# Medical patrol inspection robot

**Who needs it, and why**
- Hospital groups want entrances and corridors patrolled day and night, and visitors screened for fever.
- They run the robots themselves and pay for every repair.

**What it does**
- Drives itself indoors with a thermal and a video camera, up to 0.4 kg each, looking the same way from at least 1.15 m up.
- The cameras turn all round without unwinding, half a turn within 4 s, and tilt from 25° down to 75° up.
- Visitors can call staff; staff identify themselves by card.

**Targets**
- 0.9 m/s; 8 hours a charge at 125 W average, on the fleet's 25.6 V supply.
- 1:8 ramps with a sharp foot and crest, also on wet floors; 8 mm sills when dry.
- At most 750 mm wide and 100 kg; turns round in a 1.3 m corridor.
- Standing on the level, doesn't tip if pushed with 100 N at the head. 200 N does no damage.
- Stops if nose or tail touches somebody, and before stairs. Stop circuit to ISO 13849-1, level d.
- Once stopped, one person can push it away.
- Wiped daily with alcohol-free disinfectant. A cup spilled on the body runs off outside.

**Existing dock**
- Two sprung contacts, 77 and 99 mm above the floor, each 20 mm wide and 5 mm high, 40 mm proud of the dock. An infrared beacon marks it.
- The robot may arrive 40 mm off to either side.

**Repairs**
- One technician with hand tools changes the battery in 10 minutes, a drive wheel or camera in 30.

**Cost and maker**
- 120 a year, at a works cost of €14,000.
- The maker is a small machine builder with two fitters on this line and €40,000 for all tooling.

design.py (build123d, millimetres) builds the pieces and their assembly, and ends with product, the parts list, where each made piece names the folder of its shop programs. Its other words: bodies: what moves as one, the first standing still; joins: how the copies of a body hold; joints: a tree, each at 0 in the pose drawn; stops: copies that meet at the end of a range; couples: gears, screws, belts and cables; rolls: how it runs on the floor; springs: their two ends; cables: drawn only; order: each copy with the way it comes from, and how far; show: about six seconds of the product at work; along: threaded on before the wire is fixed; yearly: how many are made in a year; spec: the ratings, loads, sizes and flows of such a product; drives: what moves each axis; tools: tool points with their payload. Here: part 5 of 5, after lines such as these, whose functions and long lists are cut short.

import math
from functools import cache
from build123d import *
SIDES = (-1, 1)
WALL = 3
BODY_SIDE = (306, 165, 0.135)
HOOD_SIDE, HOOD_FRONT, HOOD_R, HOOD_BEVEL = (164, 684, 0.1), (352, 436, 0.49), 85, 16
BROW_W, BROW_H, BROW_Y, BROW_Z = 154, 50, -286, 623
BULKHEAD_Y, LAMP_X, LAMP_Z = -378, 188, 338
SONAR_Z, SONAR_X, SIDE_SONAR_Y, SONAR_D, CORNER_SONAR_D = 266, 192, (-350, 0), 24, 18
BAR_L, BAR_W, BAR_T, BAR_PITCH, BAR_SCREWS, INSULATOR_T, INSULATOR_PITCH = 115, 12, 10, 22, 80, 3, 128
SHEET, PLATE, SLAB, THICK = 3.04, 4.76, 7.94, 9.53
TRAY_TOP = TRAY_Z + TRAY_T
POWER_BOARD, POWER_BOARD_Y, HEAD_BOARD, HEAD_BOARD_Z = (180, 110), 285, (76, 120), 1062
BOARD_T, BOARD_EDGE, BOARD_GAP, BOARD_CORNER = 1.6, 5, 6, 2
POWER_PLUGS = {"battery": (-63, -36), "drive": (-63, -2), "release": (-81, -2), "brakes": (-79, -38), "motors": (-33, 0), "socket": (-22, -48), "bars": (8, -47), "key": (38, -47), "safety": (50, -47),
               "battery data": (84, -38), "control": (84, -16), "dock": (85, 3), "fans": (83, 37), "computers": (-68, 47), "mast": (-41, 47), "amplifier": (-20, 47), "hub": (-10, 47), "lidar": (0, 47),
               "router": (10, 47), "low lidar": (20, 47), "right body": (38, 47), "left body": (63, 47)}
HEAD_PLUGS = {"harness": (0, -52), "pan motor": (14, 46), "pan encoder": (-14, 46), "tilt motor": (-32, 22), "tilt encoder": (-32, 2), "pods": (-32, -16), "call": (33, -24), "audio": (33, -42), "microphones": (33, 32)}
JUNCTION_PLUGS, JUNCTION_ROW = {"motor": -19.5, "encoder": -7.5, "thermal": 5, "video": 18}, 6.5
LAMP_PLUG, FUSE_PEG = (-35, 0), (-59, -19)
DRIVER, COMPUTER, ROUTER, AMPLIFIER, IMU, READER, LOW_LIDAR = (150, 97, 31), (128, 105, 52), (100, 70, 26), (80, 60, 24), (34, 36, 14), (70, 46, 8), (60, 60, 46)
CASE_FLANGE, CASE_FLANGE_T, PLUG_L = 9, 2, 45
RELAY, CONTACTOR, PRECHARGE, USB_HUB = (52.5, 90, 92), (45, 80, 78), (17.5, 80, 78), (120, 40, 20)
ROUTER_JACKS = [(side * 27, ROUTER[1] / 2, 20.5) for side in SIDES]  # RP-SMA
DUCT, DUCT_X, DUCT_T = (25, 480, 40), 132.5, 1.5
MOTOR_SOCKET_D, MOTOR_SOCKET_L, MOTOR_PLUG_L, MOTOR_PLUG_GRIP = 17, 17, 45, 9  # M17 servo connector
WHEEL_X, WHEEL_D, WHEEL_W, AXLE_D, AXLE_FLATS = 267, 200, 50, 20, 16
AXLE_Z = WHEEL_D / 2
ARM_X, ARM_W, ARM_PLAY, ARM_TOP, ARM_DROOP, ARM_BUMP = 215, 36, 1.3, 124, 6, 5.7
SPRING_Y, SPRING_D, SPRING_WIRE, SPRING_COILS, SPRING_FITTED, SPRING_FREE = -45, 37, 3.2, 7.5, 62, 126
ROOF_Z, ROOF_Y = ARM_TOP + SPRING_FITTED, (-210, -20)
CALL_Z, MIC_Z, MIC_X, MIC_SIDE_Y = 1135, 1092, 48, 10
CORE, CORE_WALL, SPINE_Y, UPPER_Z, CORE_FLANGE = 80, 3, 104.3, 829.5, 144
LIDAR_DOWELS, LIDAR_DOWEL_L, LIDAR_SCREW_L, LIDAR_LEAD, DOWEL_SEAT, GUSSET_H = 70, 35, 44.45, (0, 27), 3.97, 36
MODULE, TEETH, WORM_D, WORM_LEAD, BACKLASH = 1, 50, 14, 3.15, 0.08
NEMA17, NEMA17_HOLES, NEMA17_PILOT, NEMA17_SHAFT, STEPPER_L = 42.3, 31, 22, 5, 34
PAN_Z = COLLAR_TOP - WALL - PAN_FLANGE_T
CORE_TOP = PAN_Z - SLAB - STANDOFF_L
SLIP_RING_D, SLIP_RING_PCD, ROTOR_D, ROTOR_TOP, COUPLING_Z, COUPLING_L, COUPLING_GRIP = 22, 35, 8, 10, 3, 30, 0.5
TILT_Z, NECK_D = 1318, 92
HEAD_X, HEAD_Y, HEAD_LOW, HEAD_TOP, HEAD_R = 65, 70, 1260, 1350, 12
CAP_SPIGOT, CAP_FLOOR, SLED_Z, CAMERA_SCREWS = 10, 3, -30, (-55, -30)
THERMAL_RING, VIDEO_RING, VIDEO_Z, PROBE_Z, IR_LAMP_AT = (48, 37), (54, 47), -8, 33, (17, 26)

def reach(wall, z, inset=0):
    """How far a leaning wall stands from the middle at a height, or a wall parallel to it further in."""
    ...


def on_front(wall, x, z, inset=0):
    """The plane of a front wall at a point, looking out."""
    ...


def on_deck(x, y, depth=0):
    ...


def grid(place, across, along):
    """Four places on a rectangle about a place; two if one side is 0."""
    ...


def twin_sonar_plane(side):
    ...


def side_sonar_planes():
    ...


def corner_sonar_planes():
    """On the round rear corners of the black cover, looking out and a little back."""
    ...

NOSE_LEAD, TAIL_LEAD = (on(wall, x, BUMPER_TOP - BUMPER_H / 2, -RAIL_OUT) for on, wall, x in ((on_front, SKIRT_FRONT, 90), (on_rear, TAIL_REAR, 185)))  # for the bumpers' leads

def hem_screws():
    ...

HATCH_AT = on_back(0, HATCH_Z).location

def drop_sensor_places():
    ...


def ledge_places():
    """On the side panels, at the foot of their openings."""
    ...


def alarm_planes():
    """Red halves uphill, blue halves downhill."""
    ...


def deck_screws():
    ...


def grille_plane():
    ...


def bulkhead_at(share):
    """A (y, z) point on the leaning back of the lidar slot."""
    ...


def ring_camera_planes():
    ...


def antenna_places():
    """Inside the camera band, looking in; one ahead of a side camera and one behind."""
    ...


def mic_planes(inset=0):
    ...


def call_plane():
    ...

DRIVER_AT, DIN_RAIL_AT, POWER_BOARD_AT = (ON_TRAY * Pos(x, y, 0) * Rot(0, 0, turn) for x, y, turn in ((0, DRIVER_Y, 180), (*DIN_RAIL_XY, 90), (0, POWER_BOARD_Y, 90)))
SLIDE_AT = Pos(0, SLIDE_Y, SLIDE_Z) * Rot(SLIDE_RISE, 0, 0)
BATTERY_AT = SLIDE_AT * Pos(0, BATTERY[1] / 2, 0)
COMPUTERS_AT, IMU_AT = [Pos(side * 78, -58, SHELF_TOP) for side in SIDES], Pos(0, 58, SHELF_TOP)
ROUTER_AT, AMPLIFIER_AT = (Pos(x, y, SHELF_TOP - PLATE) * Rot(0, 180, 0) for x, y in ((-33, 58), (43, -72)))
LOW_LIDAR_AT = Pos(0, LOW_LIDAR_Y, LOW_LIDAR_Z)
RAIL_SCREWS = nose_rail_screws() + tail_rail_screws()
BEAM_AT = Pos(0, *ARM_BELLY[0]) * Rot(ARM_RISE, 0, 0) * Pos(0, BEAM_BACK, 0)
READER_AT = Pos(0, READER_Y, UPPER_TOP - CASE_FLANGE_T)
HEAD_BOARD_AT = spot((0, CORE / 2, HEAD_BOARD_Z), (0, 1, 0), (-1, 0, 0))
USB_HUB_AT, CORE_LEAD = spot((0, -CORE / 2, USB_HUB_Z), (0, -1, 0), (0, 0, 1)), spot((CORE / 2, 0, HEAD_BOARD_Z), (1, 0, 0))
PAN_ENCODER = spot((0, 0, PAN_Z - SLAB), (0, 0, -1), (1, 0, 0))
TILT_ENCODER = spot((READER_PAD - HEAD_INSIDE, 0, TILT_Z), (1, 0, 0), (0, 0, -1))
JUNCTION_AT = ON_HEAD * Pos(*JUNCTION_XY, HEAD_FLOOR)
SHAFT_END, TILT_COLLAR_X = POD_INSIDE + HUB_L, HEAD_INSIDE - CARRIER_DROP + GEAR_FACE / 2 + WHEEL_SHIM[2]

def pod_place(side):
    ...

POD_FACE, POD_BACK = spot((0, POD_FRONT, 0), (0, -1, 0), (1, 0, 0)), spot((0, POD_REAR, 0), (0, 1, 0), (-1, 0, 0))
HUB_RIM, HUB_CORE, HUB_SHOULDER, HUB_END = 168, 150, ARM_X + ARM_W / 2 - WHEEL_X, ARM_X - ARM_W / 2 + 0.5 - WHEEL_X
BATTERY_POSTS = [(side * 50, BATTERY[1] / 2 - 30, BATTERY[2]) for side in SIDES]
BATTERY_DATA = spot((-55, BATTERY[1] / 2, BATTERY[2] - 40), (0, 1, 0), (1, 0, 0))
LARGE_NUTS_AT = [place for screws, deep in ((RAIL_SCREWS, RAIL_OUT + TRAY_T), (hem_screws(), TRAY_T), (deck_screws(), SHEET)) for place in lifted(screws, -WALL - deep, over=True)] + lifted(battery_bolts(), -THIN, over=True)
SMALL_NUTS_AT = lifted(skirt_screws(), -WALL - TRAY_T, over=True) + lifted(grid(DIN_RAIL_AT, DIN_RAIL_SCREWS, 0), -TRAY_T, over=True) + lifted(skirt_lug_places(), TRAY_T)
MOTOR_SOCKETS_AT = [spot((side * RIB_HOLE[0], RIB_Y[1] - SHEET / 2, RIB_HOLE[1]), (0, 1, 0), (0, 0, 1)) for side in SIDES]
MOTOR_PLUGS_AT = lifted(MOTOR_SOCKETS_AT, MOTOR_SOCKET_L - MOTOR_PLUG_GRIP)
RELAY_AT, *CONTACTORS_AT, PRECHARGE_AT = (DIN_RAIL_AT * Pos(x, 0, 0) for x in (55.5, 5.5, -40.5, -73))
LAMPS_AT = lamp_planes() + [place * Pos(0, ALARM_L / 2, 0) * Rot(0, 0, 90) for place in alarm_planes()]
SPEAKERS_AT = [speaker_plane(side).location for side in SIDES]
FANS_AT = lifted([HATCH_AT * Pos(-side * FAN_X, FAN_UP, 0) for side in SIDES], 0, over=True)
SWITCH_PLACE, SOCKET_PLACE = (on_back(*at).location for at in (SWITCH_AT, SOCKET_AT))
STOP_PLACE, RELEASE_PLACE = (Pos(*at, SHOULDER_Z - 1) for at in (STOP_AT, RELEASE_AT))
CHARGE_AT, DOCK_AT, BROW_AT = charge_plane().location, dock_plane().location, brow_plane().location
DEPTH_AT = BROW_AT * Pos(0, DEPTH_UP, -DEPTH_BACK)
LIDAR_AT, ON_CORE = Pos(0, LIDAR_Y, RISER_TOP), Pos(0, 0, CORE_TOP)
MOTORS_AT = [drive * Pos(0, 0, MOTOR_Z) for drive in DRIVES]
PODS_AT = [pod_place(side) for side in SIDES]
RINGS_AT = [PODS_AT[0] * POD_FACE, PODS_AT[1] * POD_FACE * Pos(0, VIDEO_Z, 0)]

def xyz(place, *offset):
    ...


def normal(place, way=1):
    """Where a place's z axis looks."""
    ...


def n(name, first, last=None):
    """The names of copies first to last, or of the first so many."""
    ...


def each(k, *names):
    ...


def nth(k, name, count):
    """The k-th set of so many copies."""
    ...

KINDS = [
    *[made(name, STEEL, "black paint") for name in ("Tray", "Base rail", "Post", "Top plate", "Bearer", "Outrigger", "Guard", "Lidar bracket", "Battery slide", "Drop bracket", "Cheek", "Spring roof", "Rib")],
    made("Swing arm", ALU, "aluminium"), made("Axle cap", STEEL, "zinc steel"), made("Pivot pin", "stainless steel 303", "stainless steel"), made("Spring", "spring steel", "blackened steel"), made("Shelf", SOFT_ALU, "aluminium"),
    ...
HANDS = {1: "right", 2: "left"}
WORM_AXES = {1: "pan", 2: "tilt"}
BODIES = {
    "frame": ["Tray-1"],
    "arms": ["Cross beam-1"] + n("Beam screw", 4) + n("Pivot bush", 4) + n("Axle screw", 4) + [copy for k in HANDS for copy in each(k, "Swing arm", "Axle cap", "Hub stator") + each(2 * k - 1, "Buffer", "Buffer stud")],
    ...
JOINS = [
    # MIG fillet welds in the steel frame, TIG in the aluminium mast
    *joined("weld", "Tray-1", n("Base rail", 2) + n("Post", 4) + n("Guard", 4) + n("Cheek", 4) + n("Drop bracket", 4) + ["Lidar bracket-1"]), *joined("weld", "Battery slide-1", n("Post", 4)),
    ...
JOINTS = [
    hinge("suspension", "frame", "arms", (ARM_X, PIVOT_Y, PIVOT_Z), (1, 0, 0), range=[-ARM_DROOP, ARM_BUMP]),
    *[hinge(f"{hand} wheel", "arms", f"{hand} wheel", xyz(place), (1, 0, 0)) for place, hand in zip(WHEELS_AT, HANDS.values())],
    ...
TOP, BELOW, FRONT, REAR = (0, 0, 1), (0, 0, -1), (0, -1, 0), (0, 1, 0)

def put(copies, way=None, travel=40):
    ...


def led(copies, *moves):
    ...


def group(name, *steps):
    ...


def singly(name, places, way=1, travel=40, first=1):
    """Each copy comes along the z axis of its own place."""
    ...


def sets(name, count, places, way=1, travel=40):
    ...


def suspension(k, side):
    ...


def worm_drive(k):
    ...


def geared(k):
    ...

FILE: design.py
def pod(k, side, name):
    """The camera's lead is drawn out of the front, and it and the bezel's leads are plugged there. Its loop folds into the rear of the tube, where a hand lays it before the cap goes on."""
    bezel = put(n("Infrared lamp", 2) if side > 0 else "Air probe-1", FRONT, 20)
    return [group(f"{name} front", put(f"{name} bezel-1"), put(f"{name} ring-1", FRONT, 20), put(f"{name} window-1", REAR, 20), bezel),
            group(f"{name} pod", put(f"{name} tube-1"), led(f"Pod hub-{k}", (side * 2, 0, 0), (0, 120, 0)), put(nth(k, "Hub screw", 4), (-side, 0, 0)),
                  put(f"Tilt lug screw-{k}", (-side, 0, 0)), led(f"Tilt lug nut-{k}", (side * 12, 0, 0), (0, 60, 0))),
            group(f"{name} sled", put(f"Sled-{k}"), put(nth(k, "Sled standoff", 2), TOP), put(f"{name} camera-1", TOP), put(nth(k, "Camera screw", 2), BELOW)),
            put(f"@{name} pod", (side, 0, 0)), put(f"Hub set screw-{k}", REAR, 90), put(f"@{name} sled", FRONT, 100), put(f"@{name} front", FRONT, 30), put(f"Pod cap-{k}", REAR),
            put([f"Cap screw-{2 * k - 1}"] + nth(k, "Sled foot screw", 2) + nth(k, "Bezel screw", 2), BELOW, 20), put(f"Cap screw-{2 * k}", TOP, 20),
            put(nth(k, "Shield spacer", 4), TOP, 20), put(f"{name} shield-1", TOP, 60), put(nth(k, "Shield screw", 4), TOP, 20)]


def lamp(k):
    way = normal(LAMPS_AT[k - 1])
    return [put(f"Lamp board-{k}", way, 25), put(nth(k, "Lamp screw", 2), way, 25), put(nth(k, "Lamp nut", 2), normal(LAMPS_AT[k - 1], -1), 20)]


SLEEVE = each(1, "Column cover", "Call bezel", "Call button", "Collar", "Ring cap", "Camera band") + n("Microphone", 4) + n("Ring camera", 4) + n("Antenna", 2) + n("Panel nut", 5) + n("Hatch nut", 7, 8)
LIFTED_SLEEVE = {"aside": {copy: [0, 0, 8] for copy in SLEEVE}}
# Service. Through the hatch: battery, fuses, power board, relays, fans, speakers and the shelf's plugs. Under the lid: the tilt drive and the junction board. Behind its bezel: each pod's camera.
# From below: castors, arms, and the wheels, each of which unplugs in its well; behind the floor cover, the plugs of the wheel driver and the low lidar.
# The head lifts off once the lid is off and the slip ring's four plugs are drawn (8 screws). Behind the column's door lie the plugs of the head board, the call button and the microphones.
# With the collar lifted 8 mm the notch covers slide off, and bare the ring cameras' plugs, the antennas' couplers and the mast's 6 screws; the column covers then lift away from the pan drive.
# Every lead of the body ends in a plug that is reached through the hatch. With these drawn, and the mast and the tail rail off, the body lifts as one (4 screws).
# The skirt draws off forward once its sides are unscrewed and sprung outward, past the wheels.
ORDER = [
    put("Tray-1"), put(n("Cheek", 4), TOP), put(n("Spring roof", 2), TOP), put("Lidar bracket-1", TOP), put(n("Guard", 4), BELOW), put(n("Post", 4), TOP), put(n("Base rail", 2), TOP, 200),
    put("Battery slide-1", TOP, 600), put(n("Drop bracket", 4), TOP),
    put(n("Rib", 4), TOP, 110), put(n("Bearer", 2), TOP, 260), put("Outrigger-1", FRONT), put("Top plate-1", TOP),
    *singly("Large weld nut", LARGE_NUTS_AT, travel=8), *singly("Small weld nut", SMALL_NUTS_AT, travel=8), put(n("Castor stud", 16), TOP),
    *[put(each(k, "Castor plate", "Castor fork", "Castor wheel"), BELOW, 80) for k in range(1, 5)], put(n("Castor nut", 16), BELOW, 12),
    *suspension(1, -1), *suspension(2, 1), put("Cross beam-1", normal(BEAM_AT, -1)), put(n("Beam screw", 4), normal(BEAM_AT, -1)),
    *singly("Lead bush", [NOSE_LEAD, TAIL_LEAD], -1, 15), put(n("Duct", 2), TOP, 60), put(n("Duct screw", 4), TOP, 60),
    led("Wheel driver-1", (0, 0, 70), (0, -350, 0)), led(nth(1, "Case screw", 4), (0, 0, 70), (0, -350, 0)), put("Floor cover-1", BELOW, 10), put(n("Floor screw", 4), BELOW, 10),
    group("relays", put("Relay rail-1"), put("Safety relay-1", REAR, 80), put("Contactor-1", FRONT, 130), put("Contactor-2", FRONT, 90), put("Precharge resistor-1", FRONT)), put("@relays", TOP), put(n("Relay rail screw", 2), TOP),
    put(n("Board spacer", 5), TOP), put("Power board-1", TOP), put(n("Board screw", 5), TOP),
    put("Shelf-1", (1, 0, 0), 340), put(n("Shelf screw", 4), TOP),
    put("Computer-1", (-1, 0, 0), 200), put("Inertial sensor-1", (1, 0, 0), 220), put("Computer-2", (1, 0, 0), 200), put(["Router-1", "Amplifier-1"], BELOW), put("Low lidar-1", TOP),
    led(n("Case screw", 5, 12) + n("Case screw", 21, 24), (0, 0, 70), (400, 0, 0)), put(n("Case screw", 13, 20), BELOW), put(n("Case screw", 25, 28), TOP),
    *singly("Drop sensor", drop_sensor_places()), *singly("Drop sensor nut", drop_sensor_places(), -1), *singly("Drop sensor nut", drop_sensor_places(), travel=50, first=5),

    group("contacts", put("Insulator-1"), put(n("Contact bar", 2), normal(CHARGE_AT)), put(n("Bar screw", 4), normal(CHARGE_AT, -1))),
    group("skirt", put("Skirt-1"), put("Wheel cover-1", (-1, 0, 0)), put("Wheel cover-2", (1, 0, 0)), put("Dock receiver-1", normal(DOCK_AT, -1)), put("Charge plate-1", normal(CHARGE_AT)), put(n("Charge plate screw", 2), normal(CHARGE_AT)),
          put(n("Charge plate nut", 2), normal(CHARGE_AT, -1)), put("@contacts", normal(CHARGE_AT)), put(n("Insulator screw", 2), normal(CHARGE_AT))),
    put("@skirt", FRONT, 640), put(n("Skirt screw", 2), normal(CHARGE_AT)), put(n("Skirt lug", 4), BELOW), put(n("Skirt lug screw", 4), BELOW),

    group("brow", put("Brow-1"), put("Depth camera-1", normal(BROW_AT)), put(n("Depth camera screw", 2), normal(BROW_AT, -1), 60), put("Brow window-1", normal(BROW_AT))),
    group("deck", put("Deck-1"), put("@brow", normal(BROW_AT)), *[step for k in range(3, 7) for step in lamp(k)], put(n("Red alarm lens", 2) + n("Blue alarm lens", 2), normal(on_deck(0, 0)))),
    group("bulkhead", put("Bulkhead-1"), *lamp(1), *lamp(2)),
    group("back", put("Rear cover-1"), *singly("Speaker", SPEAKERS_AT, -1), *sets("Speaker screw", 4, SPEAKERS_AT), *sets("Speaker nut", 4, SPEAKERS_AT, -1),
          put(n("Hatch nut", 6), normal(HATCH_AT, -1))),
    group("hatch", put("Hatch-1"), *[put(each(k, "Fan frame", "Fan rotor"), normal(HATCH_AT, -1)) for k in HANDS], put(n("Fan screw", 8), normal(HATCH_AT)),
          put(n("Fan guard", 2), normal(HATCH_AT, -1)), put(n("Fan screw", 9, 16), normal(HATCH_AT, -1))),
    group("shoulder", put("Shoulder-1"), put(each(1, "Stop body", "Stop head"), TOP), put("Stop nut-1", BELOW), put("Stop contacts-1", BELOW),
          put("Brake release-1", TOP, 60), put("Brake release nut-1", BELOW, 50)),
    group("body", put("Body shell-1"), put("@shoulder", BELOW, 700), led("@deck", (0, 0, -700)),
          put("Right lamp lens-1", (1, 1, 0)), put("Left lamp lens-1", (-1, 1, 0)), put("Grille-1", normal(grille_plane(), -1)), put(n("Grille rib", 6) + n("Grille border", 2), normal(grille_plane())),
          put("@bulkhead", BELOW, 320), led("@back", (0, 0, -600)), put("Sill-1", REAR, 60), *singly("Side sonar", side_sonar_planes()), *singly("Twin sonar", [twin_sonar_plane(side) for side in SIDES]),
          *singly("Ledge", ledge_places()), *singly("Corner sonar", corner_sonar_planes()), put("Key switch-1", normal(HATCH_AT), 60), put("Key switch nut-1", normal(HATCH_AT, -1), 50),
          put("Charge socket-1", normal(HATCH_AT, -1)), put("Charge socket nut-1", normal(HATCH_AT))),
    put("@body", TOP, 700), *singly("Cover screw", deck_screws() + hem_screws()),
    put("Nose backing-1", FRONT, 180), put("Nose rail-1", FRONT, 180), put("Tail backing-1", REAR, 130), put("Tail rail-1", REAR, 130), *singly("Rail screw", RAIL_SCREWS),

    put("Nose bumper-1", FRONT, 200), put("Tail bumper-1", REAR, 150),
    put("Battery-1", normal(SLIDE_AT * Rot(-90, 0, 0)), 620), led(n("Battery bolt", 2), normal(SLIDE_AT, 16), normal(SLIDE_AT * Rot(-90, 0, 0), 300)), put("@hatch", normal(HATCH_AT), 50), put(n("Hatch screw", 6), normal(HATCH_AT)),

    group("riser", put("Riser-1"), put(n("Lidar dowel", 2), TOP)),
    group("card reader", put("Card reader-1"), put(n("Reader arm", 2), TOP), put(n("Card reader screw", 4), BELOW)),
    group("mast", put("Foot plate-1"), put("Spine-1", TOP), put("Upper plate-1", TOP), put("Core-1", TOP), put(n("Gusset", 2), TOP, 60), put("Core flange-1", TOP),
          put("Core bush-1", (1, 0, 0), 15), put("USB hub-1", FRONT), put(n("Case screw", 29, 32), FRONT),
          led("@riser", (0, 0, 6), (0, -120, 0)), led(each(1, "Lidar", "Lidar window"), (0, 0, 6), (0, -130, 0)), put("Lidar washer-1", BELOW), put("Lidar screw-1", BELOW, 60), put("@card reader", TOP), put(n("Reader arm screw", 2), TOP),
          put(n("Board spacer", 6, 9), REAR), put("Head board-1", REAR), put(n("Board screw", 6, 9), REAR), put(each(1, "Slip ring", "Slip rotor"), TOP), put(n("Slip ring screw", 3), TOP),
          put("Rotor coupling-1", TOP), put(n("Standoff", 4), TOP)),
    put("Deck gasket-1", TOP), put("@mast", TOP), put(n("Mast screw", 6), TOP),
    worm_drive(1), geared(1),
    # The pan bearings are pressed in by their outer rings.
    group("neck", put("Pan housing-1"), put(each(1, "Pan outer ring", "Pan inner ring"), BELOW), put(each(2, "Pan outer ring", "Pan inner ring"), TOP), put("Pan seal-1", TOP), put("Spindle-1", TOP, 120),
          put("Wave washer-1", BELOW, 70), put("Circlip-1", BELOW, 70), put("Head dowel-1", TOP)),
    group("pan unit", put("Pan plate-1"), put("Encoder reader-1", BELOW), put(n("Reader screw", 2), TOP), put("@neck", TOP, 80), put(n("Neck screw", 4), BELOW),
          put("Encoder ring-1", BELOW, 60), put("Encoder set screw-1", (-1, 0, 0), 80), put("Wheel shim-1", BELOW), put("@pan wheel", BELOW), put("Wheel set screw-1", (1, 0, 0), 80),
          put("@pan drive", (-1, 0, 0), 80), put(n("Carrier dowel", 2), BELOW, 60), put(n("Pan carrier screw", 2), BELOW, 60)),
    put("@pan unit", TOP, 80), put(n("Pan plate screw", 4), TOP),

    group("column", put("Column cover-1"), put(each(1, "Call bezel", "Call button"), FRONT), put("Panel nut-5", REAR), *singly("Microphone", mic_planes(), -1, 20), put(n("Hatch nut", 7, 8), FRONT, 20),
          put("Collar-1", TOP, 60), put("Ring cap-1", BELOW), put("Camera band-1", BELOW), *singly("Ring camera", ring_camera_planes()), *singly("Panel nut", ring_camera_planes(), -1),
          *singly("Antenna", antenna_places())),
    put("@column", TOP, 420), put("Right notch cover-1", (-1, 0, 0), 150) | LIFTED_SLEEVE, put("Left notch cover-1", (1, 0, 0), 150) | LIFTED_SLEEVE, put(n("Notch screw", 4), REAR),
    put(n("Collar screw", 4), TOP), put("Column door-1", REAR), put(n("Hatch screw", 7, 8), REAR),

    worm_drive(2), geared(2), group("tilt shaft", put("Tilt shaft-1"), put("Wheel shim-2", (-1, 0, 0), 140)),
    # The tilt bearings are pressed onto the shaft by their inner rings, with a tube; the cartridges slide over them, and the seals follow.
    *[group(f"cartridge {k}", put(f"Cartridge-{k}"), put(ring, (-side, 0, 0), 20)) for k, side, ring in zip(HANDS, SIDES, each(1, "Tilt washer", "Tilt shim"))],
    group("head", put("Head housing-1"), put(n("Board spacer", 10, 11), TOP, 100), put("Junction board-1", TOP, 100), put(n("Board screw", 10, 11), TOP, 100),
          put("@tilt drive", TOP, 100), put(n("Carrier dowel", 3, 4), (1, 0, 0)), put(n("Tilt carrier screw", 2), (1, 0, 0)), put("Encoder reader-2", TOP, 100), put(n("Tilt reader screw", 2), (-1, 0, 0)),
          put("Encoder ring-2", TOP, 70), put("@tilt wheel", TOP, 70), put("@tilt shaft", (1, 0, 0), 180),
          *[step for k, side in zip(HANDS, SIDES) for step in (put(each(k, "Tilt outer ring", "Tilt inner ring"), (side, 0, 0), 50), put(f"@cartridge {k}", (side, 0, 0), 50), put(f"Tilt seal-{k}", (side, 0, 0), 40),
                                                                put(nth(k, "Cartridge screw", 3) + nth(k, "Tilt stop screw", 2), (side, 0, 0)))],
          put(["Encoder set screw-2", "Wheel set screw-2"], TOP), *pod(1, -1, "Thermal"), *pod(2, 1, "Video")),
    put("@head", TOP), put(n("Head screw", 4), TOP, 100), put("Head lid-1", TOP), put(n("Lid screw", 4), TOP),
]

# ---- Electrics
# Battery, 25.6 V 50 Ah (29.2 V in the dock) with its own 60 A protection, to the power board; it reports charge, current and temperature by CAN. From that board:
#   24 V drive rail, 30 A fuse, through two contactors in series: wheel driver and both hub motors (8 A each, 15 A peak) with their encoders and brakes;
#       and from behind them, by a 3 A fuse, the head board's two DRV8825, which drive the steppers at 1.3 A
#   24 V behind the key switch and the low-charge switch, 10 A fuse: the converters; safety relay and drop sensors (2 A fuse); the head board's logic and the USB hub, 0.5 A (2 A fuse); amplifier, 1 A (2 A fuse)
#       The computers halt at 12 % charge. At 10 % the pack opens its low-charge contact, and with it that switch: nothing then draws on the pack until it is charged.
#       That switch closes softly after the key, and so limits the inrush into the converters' capacitors
#   24 V ahead of both, 2 A fuse: through the stop button's third contact and the brake release, which lifts both brakes (0.8 A) for pushing by hand, only while its key is held turned.
#       The brakes fall in when the key is let go or the stop button is pressed. The last 10 % of the charge last six hours of that
#   12 V, 3 A: navigation computer with inertial sensor and sound card, 2.2 A.   12 V, 3 A: video computer with depth camera, 2.4 A
#   12 V, 3 A: router, both lidars, pod cameras and infrared lamps, 2.1 A.   12 V, 3 A: lamps and fans, 1.3 A.   5 V, 3 A: sonars and dock receiver, 0.5 A
#   charging at 8 A, 10 A fuse: the socket; and the nose bars, through a relay whose coil the dock itself feeds and through blocking diodes. Off the dock the bars are dead, and a flat pack still charges.
#       The navigation computer finds the dock by its beacon, and reads the bars' voltage
# The safety relay drops both contactors and the driver's enable, each by an output of its own; that cuts all four drives and lets the brakes fall in.
# Its inputs: the stop button (2 NC), each switch edge (8.2 kOhm), the four drop sensors, the brake release (NC), and each contactor's mirror contact, so that a welded one bars the next start.
# It closes the first contactor onto the 22 Ohm resistor that bridges the second (1.2 A at most); 0.5 s later, with the drives' capacitors charged, it closes the second and gives the enable.
# The navigation computer reads it and passes on the reset. If only the nose or only the tail has tripped, the reset starts the drives with the driver's limit input on that side held, so that the robot can only back away.
# That computer reaches wheel driver, battery and head board by CAN, and sonars and dock receiver by RS-485, through the power board's control plug.
# Ethernet: both lidars and both computers to the router; the pod cameras through the junction board and the slip ring to the video computer. In the head no plug is wider than 10, and each passes bore and window.
# The slip ring's 12 ways: tilt motor 4, tilt encoder 5, one 12 V pair that the junction board shares between both pods, and one spare. Each pod has two of its four Ethernet pairs.
# Wi-Fi: two coaxial leads from the router, up the spine, to the antennas behind the camera band.
# USB: ring cameras and card reader by the hub on the mast, which feeds them (1.1 A at 5 V); depth camera; inertial sensor. The microphones plug into the head board, which passes them on to the amplifier.
# The body has a loom clipped inside each flank, for its headlamp, alarm lamps and sonars; it lifts with the body, and ends in one 8-way plug on the power board.
# Plugs of one series and size on the power board carry the same supply on the same pins: 2-way XH 12 V, 2-way PH 24 V, 8-way XH the body's looms. The other small plugs each have a size of their own.
# The mast's leads run in one braided sleeve, and leads are tied to ducts and posts, clear of the battery's way; sleeve, ties, clips and small plug bodies are left out
def lead(d, *points, body="frame", finish="black rubber"):
    """A point is (x, y, z) on the given body, or (body, (x, y, z))."""
    return {"d": d, "finish": finish, "through": [[p[0], list(p[1])] if isinstance(p[0], str) else [body, list(p)] for p in points]}


def leaving(place, x, y, z, out=25):
    """Two points: a terminal, and the straight run from it along its place's z axis."""
    return [xyz(place, x, y, z), xyz(place, x, y, z + out)]


def power(plug, out=30):
    return leaving(POWER_BOARD_AT, *POWER_PLUGS[plug], BOARD_GAP + BOARD_T, out)


def head_plug(plug):
    return leaving(HEAD_BOARD_AT, *HEAD_PLUGS[plug], BOARD_GAP + BOARD_T, 12)


def junction(plug, row):
    """The front row takes the slip ring's plugs, the rear row the head's own."""
    return leaving(JUNCTION_AT, JUNCTION_PLUGS[plug], row * JUNCTION_ROW, BOARD_GAP + BOARD_T, 14)


def port(place, size, sockets, k):
    """The k-th socket of a flanged unit, and the length of its plug."""
    x = (k - (sockets - 1) / 2) * (size[0] - 10) / sockets
    return [xyz(place, x, size[1] / 2 + y, size[2] * 0.4) for y in (-4, PLUG_L)]


def terminal(place, size, k, end):
    return leaving(place, 7 * k, end * (size[1] - 16) / 2, size[2] - 22, 30)


def forward(side, across, up):
    """Through a duct, from its rear end to its front."""
    return [(side * DUCT_X + across, y, TRAY_TOP + up) for y in (262, 245, 225, 110, -130, -225, -245, -262)]


def back(points):
    return points[::-1]


video_port, nav_port = (lambda k, place=place: port(place, COMPUTER, 7, k) for place in COMPUTERS_AT)
router_port, amplifier_port, driver_port = (lambda k, unit=unit: port(*unit, k) for unit in ((ROUTER_AT, ROUTER, 5), (AMPLIFIER_AT, AMPLIFIER, 3), (DRIVER_AT, DRIVER, 6)))
usb_port = lambda k: port(USB_HUB_AT, USB_HUB, 7, k)
relay, first_contactor, second_contactor, precharge = (lambda k, end, unit=unit: terminal(*unit, k, end) for unit in ((RELAY_AT, RELAY), *[(place, CONTACTOR) for place in CONTACTORS_AT], (PRECHARGE_AT, PRECHARGE)))
router_jacks = [[xyz(ROUTER_AT, x, y + out, z) for out in (10, PLUG_L)] for x, y, z in ROUTER_JACKS]
stop_contact, release_contact = (lambda x, place=place, z=z: leaving(place, x, 0, z, -30) for place, z in ((STOP_PLACE, -47), (RELEASE_PLACE, -40)))
lamp_plug = lambda k, out=8: leaving(LAMPS_AT[k], *LAMP_PLUG, BOARD_T, out)
sonar_ends = [leaving(plane.location, 0, 0, -22, -20) for plane in side_sonar_planes()]
twin_ends = [[xyz(twin_sonar_plane(side).location, 0, 0, -20), (side * SONAR_X, bulkhead_at(0.55)[0], bulkhead_at(0.55)[1]), (side * SONAR_X, -378, 262)] for side in SIDES]
drop_ends = [leaving(place, 0, 0, 36, 14) for place in drop_sensor_places()]
fan_ends = [[xyz(place, 0, 39.8, 12), xyz(place, 0, 55, 20)] for place in FANS_AT]
speaker_ends = [leaving(place, 0, 0, -40, -20) for place in SPEAKERS_AT]
SPINE_WAY = lambda x, y=-10: [(x, SPINE_Y + y, z) for z in (660, 700, 770, 835, 870)]
UP_FRONT = lambda x: [(x, -165, 440), (x, -125, 548)]


def from_board(plug, side, y=275):
    """From a plug of the power board, out under a runner of the battery's slide."""
    start = power(plug)
    return [*start, ((start[1][0] + side * 104) / 2, (start[1][1] + y) / 2, 168), (side * 104, y, 168)]


def rising(side):
    """Beside the battery, up the back of a rear post."""
    return [(side * 108, 180, 215), (side * 105, 142, 300), (side * 102, 138, 420)]


def onto_shelf(side, socket):
    """Between the rear posts, into a computer."""
    x = socket[0][0]
    return [(side * 72, 145, 490), (x / 2, 112, 520), (0.9 * x, 68, 510), *back(socket)]


def down_to(socket):
    """From over the shelf into a computer."""
    x = socket[0][0]
    return [(x / 2, 80, 575), (0.9 * x, 66, 522), *back(socket)]


def under_shelf(socket):
    """From over the shelf, round its rear edge into the router."""
    x = socket[0][0]
    return [(x, 125, 508), (x, 160, 492), *back(socket)]


def to_relay(k, end):
    """From the rear of the left duct to a terminal of the safety relay."""
    return [(140, 285, 160), (165, 275, 215), *[(235, 268, 232)] * (end < 0), *back(relay(k, end))]


def to_driver(k):
    """From the front of the left duct to a socket of the wheel driver."""
    socket = driver_port(k)
    return [(125, -320, 135), (98, -368, 150), (socket[0][0] + 18, -368, 135), *back(socket)]


def alarm_lead(k):
    """From an alarm board, down through the deck."""
    place = alarm_planes()[k]
    return [*lamp_plug(k + 2, 7), xyz(place, 0, 20, 12), xyz(place, 0, 10, 4), xyz(place, 0, 10, -8), xyz(place, 0, 10, -30)]


def headlamp_lead(side):
    return [*lamp_plug((side + 1) // 2), (side * 128, BULKHEAD_Y - 12, 332), (side * 112, BULKHEAD_Y, 328), (side * 122, BULKHEAD_Y + 20, 325), (side * 160, BULKHEAD_Y + 28, 324), (side * 235, BULKHEAD_Y + 32, 322)]


def to_body_plug(side, row):
    """The free end of a loom, which is led to the power board once the body is on."""
    return [(side * 180, 258, 245 + 3.5 * row), (side * 130, 272, 185), *back(from_board("left body" if side > 0 else "right body", side, 286 + 3.5 * row))]


def in_loom(side, row, start):
    """Along the inside of a flank, from one of its clips to the last, and on to that side's plug."""
    z = 300 + 3.5 * row
    clips = [(side * reach(BODY_SIDE, z, 2 * WALL + 5), y, z) for y in range(start, 201, 50)]
    return [*clips, (side * 266, 228, z - 3), (side * 240, 248, z - 14), *to_body_plug(side, row)]


def motor_leads(k, side, socket):
    """From the driver to the socket in the rear rib; and from the plug, in a slack loop that only changes its shape as the wheel moves, into the axle."""
    loop = [(side * 178, 45, 157), (side * 182, 76, 138), (side * 183, 72, 110), (side * 183, 42, AXLE_Z)]
    axle = [("arms", (side * x, y, AXLE_Z)) for x, y in ((183, 20), (189, 5), (WHEEL_X + HUB_END, 0), (WHEEL_X + HUB_END + 6, 0))]
    return [lead(7, *driver_port(socket), (side * 78, -358, 126), (side * 118, -352, 146), (side * 132, -300, 156), (side * 134, -230, 160), (side * 136, -180, 160), (side * 160, -140, 158), *back(leaving(MOTOR_SOCKETS_AT[k], 0, 0, -16, -20))),
            lead(7, *leaving(MOTOR_PLUGS_AT[k], 0, 0, MOTOR_PLUG_L), *loop, *axle)]


def pod_lead(side, plug, z):
    """Through the shaft, and round a loop in the rear of the pod that lets the camera be drawn out of the front."""
    way = [(-8, 21, TILT_Z - 3), (side * 2 - 8, 9, TILT_Z), (side * 13 - 8, 1, TILT_Z), (side * 45, 0, TILT_Z), (side * SHAFT_END, 0, TILT_Z)]
    loop = [(-13, 4, 8), (-6, 18, 14), (-2, 42, 20), (3, 57, 2), (7, 44, -17), (6, 18, -15), (0, -2, z), (0, CAMERA_SCREWS[1] + 10, z)]
    return lead(4, *[("head", point) for point in (*junction(plug, 1), (-8, 52, 1308), (-8, 36, 1318))], *way, *[xyz(pod_place(side), side * x, y, up) for x, y, up in loop], body="pods")


def bezel_lead(pod, x, z, deep, socket):
    """Over the camera to a socket in its back; it is long enough to be plugged outside the tube."""
    over = [(x, -35, 31), (x, -10, 31), (socket[0], 2, socket[1] + 10), (socket[0], -8, socket[1]), (socket[0], CAMERA_SCREWS[1] + 10, socket[1])]
    return lead(3, *leaving(pod * POD_FACE, x, z, -deep, -12), *[xyz(pod, *point) for point in over], body="pods")


TO_SLIP_RING = [(52, 56, HEAD_BOARD_Z), (56, 15, HEAD_BOARD_Z), (38, 0, HEAD_BOARD_Z), (12, 0, HEAD_BOARD_Z + 12), (0, 0, CORE_TOP - 45), (0, 0, CORE_TOP - 26)]
CABLES = [
    # battery, drive rail and wheels
    *[lead(7, *leaving(BATTERY_AT, x, y, z + 6), (x, 140, 405), (x, 190, 330), (x / 5 + 30, 220, 230), *back(leaving(POWER_BOARD_AT, POWER_PLUGS["battery"][0] + x / 14, POWER_PLUGS["battery"][1], BOARD_GAP + BOARD_T, 40)), finish=finish)
      for (x, y, z), finish in zip(BATTERY_POSTS, ("black rubber", "red rubber"))],
    lead(4, *leaving(BATTERY_AT * BATTERY_DATA, 0, 0, 8), (-40, 215, 300), (0, 290, 195), *back(power("battery data"))),
    lead(8, *from_board("drive", 1, 222), (150, 222, 205), (185, 225, 212), *back(first_contactor(1.5, 1))),
    lead(8, *first_contactor(1.5, -1), (267, 194, 218), *back(second_contactor(-1.5, -1))),
    *[lead(3, *second_contactor(0.5, end), (235 - 32 * end, 154, 206), *back(precharge(-0.5, end))) for end in SIDES],
    lead(8, *second_contactor(-1.5, 1), (182, 170, 215), (155, 215, 210), (146, 262, 192), (136, 290, 145), *forward(1, 0, 9), *to_driver(1)),
    lead(4, *second_contactor(2.5, 1), (180, 198, 205), (150, 230, 190), *back(from_board("motors", 1, 245))),
    *motor_leads(0, -1, 5), *motor_leads(1, 1, 0),
    lead(4, *driver_port(4), (-30, -352, 150), (-15, -300, 240), *UP_FRONT(0), (0, -40, 556), (14, 62, 540), (26, 62, 512), *back(nav_port(0))),
    # key, brake release and charging
    lead(5, *leaving(SWITCH_PLACE, 0, 0, -40, -25), (-165, 275, 195), *back(from_board("key", -1))),
    *[lead(3, *from_board("release", side, 205), (side * 150, 210, 260), (side * 185, 205, 450), *back(end)) for side, end in zip(SIDES, (stop_contact(-10), release_contact(6)))],
    lead(3, *stop_contact(0), (-135, 185, 578), (0, 180, 578), (130, 185, 582), *back(release_contact(-6))),
    lead(3, *from_board("brakes", 1, 215), (135, 262, 175), (140, 285, 150), *forward(1, 5, 30), *to_driver(3)),
    lead(6, *leaving(SOCKET_PLACE, 0, 0, -8.5, -35), (160, 285, 205), *back(from_board("socket", 1, 268))),
    *[lead(4, *leaving(CHARGE_AT, BAR_SCREWS / 2, way * BAR_PITCH / 2, SHEET - 2.2, -10), (39, -461, 108), (36, -440, 116), (40, -398, 118), (100, -385, 118), (128, -320, 120), *back(forward(1, 4 * way, 17)), (125, 285, 145),
           *back(from_board("bars", 1, 292)), finish=finish) for way, finish in zip(SIDES, ("black rubber", "red rubber"))],
    # stop circuit
    lead(4, *from_board("safety", 1, 300), (150, 280, 205), *back(relay(0, 1))),
    lead(3, *relay(-1, 1), (160, 225, 250), *rising(1)[1:], *onto_shelf(1, nav_port(6))),
    lead(4, *back(to_relay(-3, 1)), *forward(1, 0, 30), *to_driver(2)),
    lead(4, *relay(-2, -1), (274, 228, 222), *back(first_contactor(-1.5, -1))), lead(4, *relay(-3, -1), (258, 216, 230), *back(second_contactor(2.5, -1))),
    lead(4, *stop_contact(10), (-110, 175, 570), (100, 175, 565), (190, 185, 450), (255, 240, 265), *back(relay(-1, -1))),
    lead(3, *release_contact(0), (195, 200, 450), (258, 268, 260), *back(relay(2, -1))),
    lead(3, *leaving(NOSE_LEAD.location, 0, 0, 0, -24), (100, -420, 150), (128, -330, 135), *back(forward(1, -5, 24)), *to_relay(-2, 1)),
    lead(3, *leaving(TAIL_LEAD.location, 0, 0, 0, -28), (215, 345, 165), (255, 315, 210), *back(relay(3, -1))),
    lead(3, *drop_ends[0], (-200, -295, 275), (-60, -300, 215), (115, -300, 160), *back(forward(1, 0, 24)), *to_relay(0, -1)),
    lead(3, *drop_ends[1], (200, -295, 275), (140, -295, 160), *back(forward(1, 5, 24)), *to_relay(1, -1)),
    lead(3, *drop_ends[2], (-120, 275, 270), (-110, 278, 190), (-70, 282, 174), (100, 282, 176), (165, 275, 215), *back(relay(2, 1))),
    lead(3, *drop_ends[3], (135, 275, 280), (178, 280, 235), *back(relay(3, 1))),
    # shelf
    *[lead(5, *from_board(plug, side, 220), *rising(side), *onto_shelf(side, end)) for plug, side, end in (("computers", -1, video_port(6)), ("computers", 1, nav_port(2)), ("control", 1, nav_port(3)))],
    lead(4, *from_board("router", -1, 250), *rising(-1), (-40, 165, 455), *back(router_port(0))),
    lead(4, *from_board("amplifier", -1, 240), *rising(-1), (-50, 80, 438), (12, 22, 444), (19, 14, 463), *back(amplifier_port(2))),
    lead(5, *video_port(3), (-62, 80, 508), *under_shelf(router_port(1))), lead(5, *nav_port(4), (70, 78, 510), *under_shelf(router_port(2))),
    lead(3, *nav_port(5), (85, 78, 505), (72, 115, 490), (66, 95, 465), *back(amplifier_port(0))), lead(3, xyz(IMU_AT, 0, IMU[1] / 2, 6), (4, 88, 493), (30, 82, 503), *back(nav_port(1))),
    *[lead(3, *end, (side * 165, 55, 432), (side * 90, 16, 440), (43 + side * 14, 20, 456), *back(amplifier_port(1))) for side, end in zip(SIDES, speaker_ends)],
    *[lead(3, *end, (side * 100, 275, 370), (side * 104, 270, 230), *back(from_board("fans", side, 290))) for side, end in zip(SIDES, fan_ends)],
    lead(4, xyz(DEPTH_AT, 49.5, 0, 8), xyz(DEPTH_AT, 57, 4, 9), xyz(DEPTH_AT, 58, 10, 3), *[xyz(on_front(HOOD_FRONT, 58, BROW_Z + 18).location, 0, 0, z) for z in (3, -6, -30)], (0, -120, 600), *down_to(video_port(1))),
    # the body's looms: lamps, and the sonars on one bus along each side
    *[lead(3, *headlamp_lead(side), *in_loom(side, 1, -300)) for side in SIDES],
    *[lead(3, *alarm_lead(k), (side * 238, -25, 490), (side * 257, 0, 400), (side * 270, 40, 328), *in_loom(side, 2 + k // 2, 100)) for k, side in enumerate(2 * SIDES)],
    *[cable for k, side in enumerate(SIDES) for cable in (
        lead(3, *leaving(corner_sonar_planes()[k].location, 0, 0, -16, -12), (side * 240, 290, 254), *to_body_plug(side, -1)),
        lead(3, *sonar_ends[2 * k + 1], (side * 254, 30, 278), (side * 270, 65, 295), *in_loom(side, 0, 100)),
        lead(3, *sonar_ends[2 * k + 1], (side * 256, -40, 280), (side * 277, -110, 296), (side * 277, -240, 296), (side * 256, -310, 280), *back(sonar_ends[2 * k])),
        lead(3, *sonar_ends[2 * k], (side * 249, -356, 295), (side * 225, -362, 312), (side * 196, -362, 296), *back(twin_ends[k])))],
    # on the frame: dock receiver and low lidar
    lead(3, *leaving(DOCK_AT, -20, 0, -WALL - 12, -20), (-25, -395, 124), (-90, -380, 160), (-128, -315, 138), *back(forward(-1, -5, 28)), (-130, 285, 150), *back(from_board("dock", -1, 304))),
    lead(4, xyz(LOW_LIDAR_AT, 0, 30, 20), (-4, -385, 160), (-70, -365, 165), (-125, -310, 135), *back(forward(-1, 4, 22)), (-126, 285, 145), *back(from_board("low lidar", -1, 298))),
    lead(5, xyz(LOW_LIDAR_AT, -15, 30, 30), (-18, -378, 172), (-75, -330, 200), (-150, -150, 380), (-140, 110, 440), (-100, 168, 460), *back(router_port(4))),
    # mast
    *[lead(d, *[xyz(LIDAR_AT, LIDAR_LEAD[0] + x, LIDAR_LEAD[1], z) for z in (0, -25, -50, -90)], *way)
      for d, x, way in ((5, -2, [(-40, 10, 590), *under_shelf(router_port(3))]), (4, 2.5, [(0, 40, 590), (-66, 142, 505), *back(rising(-1)), *back(from_board("lidar", -1, 230))]))],
    lead(9, *from_board("mast", -1, 240), *rising(-1), (-66, 145, 505), (-15, 112, 600), *SPINE_WAY(0), (0, 74, 950), (0, 70, 998), *back(head_plug("harness"))),
    *[lead(3, *leaving(plane.location, 0, 0, -30, -18), *turn, *back(usb_port(k))) for k, (plane, turn) in enumerate(zip(ring_camera_planes(), (
        [(-40, -75, 920)], [(-62, -35, 930)], [(62, -50, 935), (20, -74, 945), (-38, -70, 947)], [(-52, 60, 940), (-54, -30, 960)])), 2)],
    lead(3, xyz(READER_AT, 0, READER[1] / 2, 5), (-2, -122, 841.5), (-12, -100, 846), (-45, -75, 880), *back(usb_port(1))),
    lead(5, *usb_port(0), (-54, -30, 888), (-54, 45, 890), (-36, 78, 892), *back(SPINE_WAY(-14)), *down_to(video_port(0))),
    lead(4, *from_board("hub", -1, 240), *rising(-1), (-66, 148, 505), (-22, 120, 600), *SPINE_WAY(-10, -1), (-40, 84, 905), (-62, 45, 955), (-72, -25, 975), *back(usb_port(6))),
    *[lead(3, *leaving(place, 0, 0, 4, 15), *way, *back(SPINE_WAY(x, -1)), *under_shelf(jack))
      for place, way, x, jack in zip(antenna_places(), ([(-85, -35, 905), (-66, 30, 895), (-30, 90, 892)], [(75, 78, 915), (30, 98, 895)]), (0, 8), back(router_jacks))],
    *[lead(4, *back(TO_SLIP_RING[2:]), (54, 6, HEAD_BOARD_Z - 6), (58, 30, 1000), (52, 62, 920), *back(SPINE_WAY(x)), *down_to(video_port(k))) for k, x in ((4, -8), (5, 8))],
    *[lead(2, *leaving(plane.location, 0, 0, -WALL - 2.7, -8), (side * 60, plane.origin.Y / 2 + 12, MIC_Z - 6), (side * 56, 52, MIC_Z + 4), (side * 16 - 30, 68, MIC_Z + 6), *back(head_plug("microphones")))
      for plane, side in zip(mic_planes(), (-1, -1, 1, 1))],
    lead(4, *head_plug("audio"), (-30, 68, 1000), (-12, 80, 930), *back(SPINE_WAY(14)), (45, 112, 560), (50, 116, 485), (45, 75, 466), *back(amplifier_port(1))),
    lead(3, *leaving(call_plane().location, 0, 0, -14, -8), (-15, -54, 1115), (-52, -48, 1080), (-55, 30, 1050), (-50, 64, 1040), *back(head_plug("call"))),
    lead(4, *head_plug("pan motor"), (-8, 66, 1125), (-5, 66, 1148), (-2, 62, 1172), xyz(MOTORS_AT[0], -NEMA17 / 2, 0, -28)),
    lead(4, *head_plug("pan encoder"), (12, 66, 1125), (12, 66, 1150), (40, 42, 1180), (52, 12, 1196), xyz(PAN_ENCODER, 46, 0, 7)),
    *[lead(4, *head_plug(plug), (42, 62, HEAD_BOARD_Z + 0.5 * HEAD_PLUGS[plug][1]), *TO_SLIP_RING) for plug in ("tilt motor", "tilt encoder", "pods")],
    # head
    *[lead(3, *[(x, y, z) for z in (CORE_TOP + ROTOR_TOP, CORE_TOP + 40, PAN_Z, HEAD_LOW + 6)], (x - 2, 8, 1286), (junction(plug, -1)[0][0], 28, 1296), *back(junction(plug, -1)), body="head")
      for plug, (x, y, _) in zip(JUNCTION_PLUGS, map(xyz, grid(Location(), 3.1, 3.1)))],
    lead(3, *junction("motor", 1), (-35, 40, 1302), (-28, 0, 1297), (-15, -42, 1290), xyz(MOTORS_AT[1], 0, NEMA17 / 2, -28), body="head"),
    lead(3, *junction("encoder", 1), (-28, 38, 1301), (-27, 10, 1288), xyz(TILT_ENCODER, 36, 0, 14), body="head"),
    pod_lead(-1, "thermal", 0), pod_lead(1, "video", VIDEO_Z),
    *[bezel_lead(PODS_AT[1], side * IR_LAMP_AT[0], IR_LAMP_AT[1], 12, (side * 12, VIDEO_Z + 15)) for side in SIDES], bezel_lead(PODS_AT[0], 0, PROBE_Z, 10, (-10, 15)),
]

product = {
    "name": "Medical patrol inspection robot",
    "yearly": 120,
    "pieces": {name: facts for kind in KINDS for name, facts in kind.items()},
    "bodies": BODIES,
    "joins": JOINS,
    "joints": JOINTS,
    "stops": [{"joint": "suspension", "at": at, "between": between} for k in HANDS
              for at, between in ((-ARM_DROOP, [f"Droop buffer-{k}", f"Swing arm-{k}"]), (ARM_BUMP, nth(k, "Buffer", 2)))],
    "springs": [{"copy": f"Spring-{k}", "from": ["arms", [side * ARM_X, SPRING_Y, ARM_TOP]], "to": ["frame", [side * ARM_X, SPRING_Y, ROOF_Z]]} for side, k in zip(SIDES, HANDS)],
    "couples": [{"follows": f"{axis} worm", "drive": axis, "ratio": way * TEETH, "between": [f"Worm-{k}", f"Worm wheel-{k}"]} for (k, axis), way in zip(WORM_AXES.items(), (-1, 1))],
    "drives": [*[{"joint": f"{hand} wheel", "by": each(k, "Hub stator", "Hub rotor"), "rated": 7, "peak": 18, "speed": 516, "brake": True} for k, hand in HANDS.items()],
               *[{"joint": axis, "by": each(k, "Stepper", "Stepper shaft"), "rated": 2, "peak": 2.9, "speed": speed} for (k, axis), speed in zip(WORM_AXES.items(), (60, 40))]],
    "tools": [{"on": f"{pod} tube-1", "at": xyz(place), "payload_kg": 0.4} for pod, place in zip(("Thermal", "Video"), RINGS_AT)],
    "rolls": {"along": [0, -1, 0], "wheels": [[f"{hand} wheel", f"Tyre-{k}"] for k, hand in HANDS.items()] + [[f"castor {k}", f"Castor wheel-{k}"] for k in range(1, 5)]},
    "cables": CABLES,
    "order": ORDER,
    "show": [{"move": {"roll": 600}, "seconds": 1.5}, {"move": {"pan": 70, "tilt": -20}, "seconds": 1.2}, {"move": {"pan": -110, "tilt": 45}, "seconds": 1.8},
             {"move": {"pan": 0, "tilt": 0, "roll": 900}, "seconds": 1.5}, {"light": True, "seconds": 0.6}],
    "spec": {"grams": 80000, "volts": 25.6, "watts": 125, "run_hours": 8,
             "loads": [{"on": "Head housing-1", "newtons": 200, "way": [0, 1, 0]}]},  # for strength; it tips at about 200 N forward or backward; sideways it leans under half a degree up to 140 N, and then tips
}
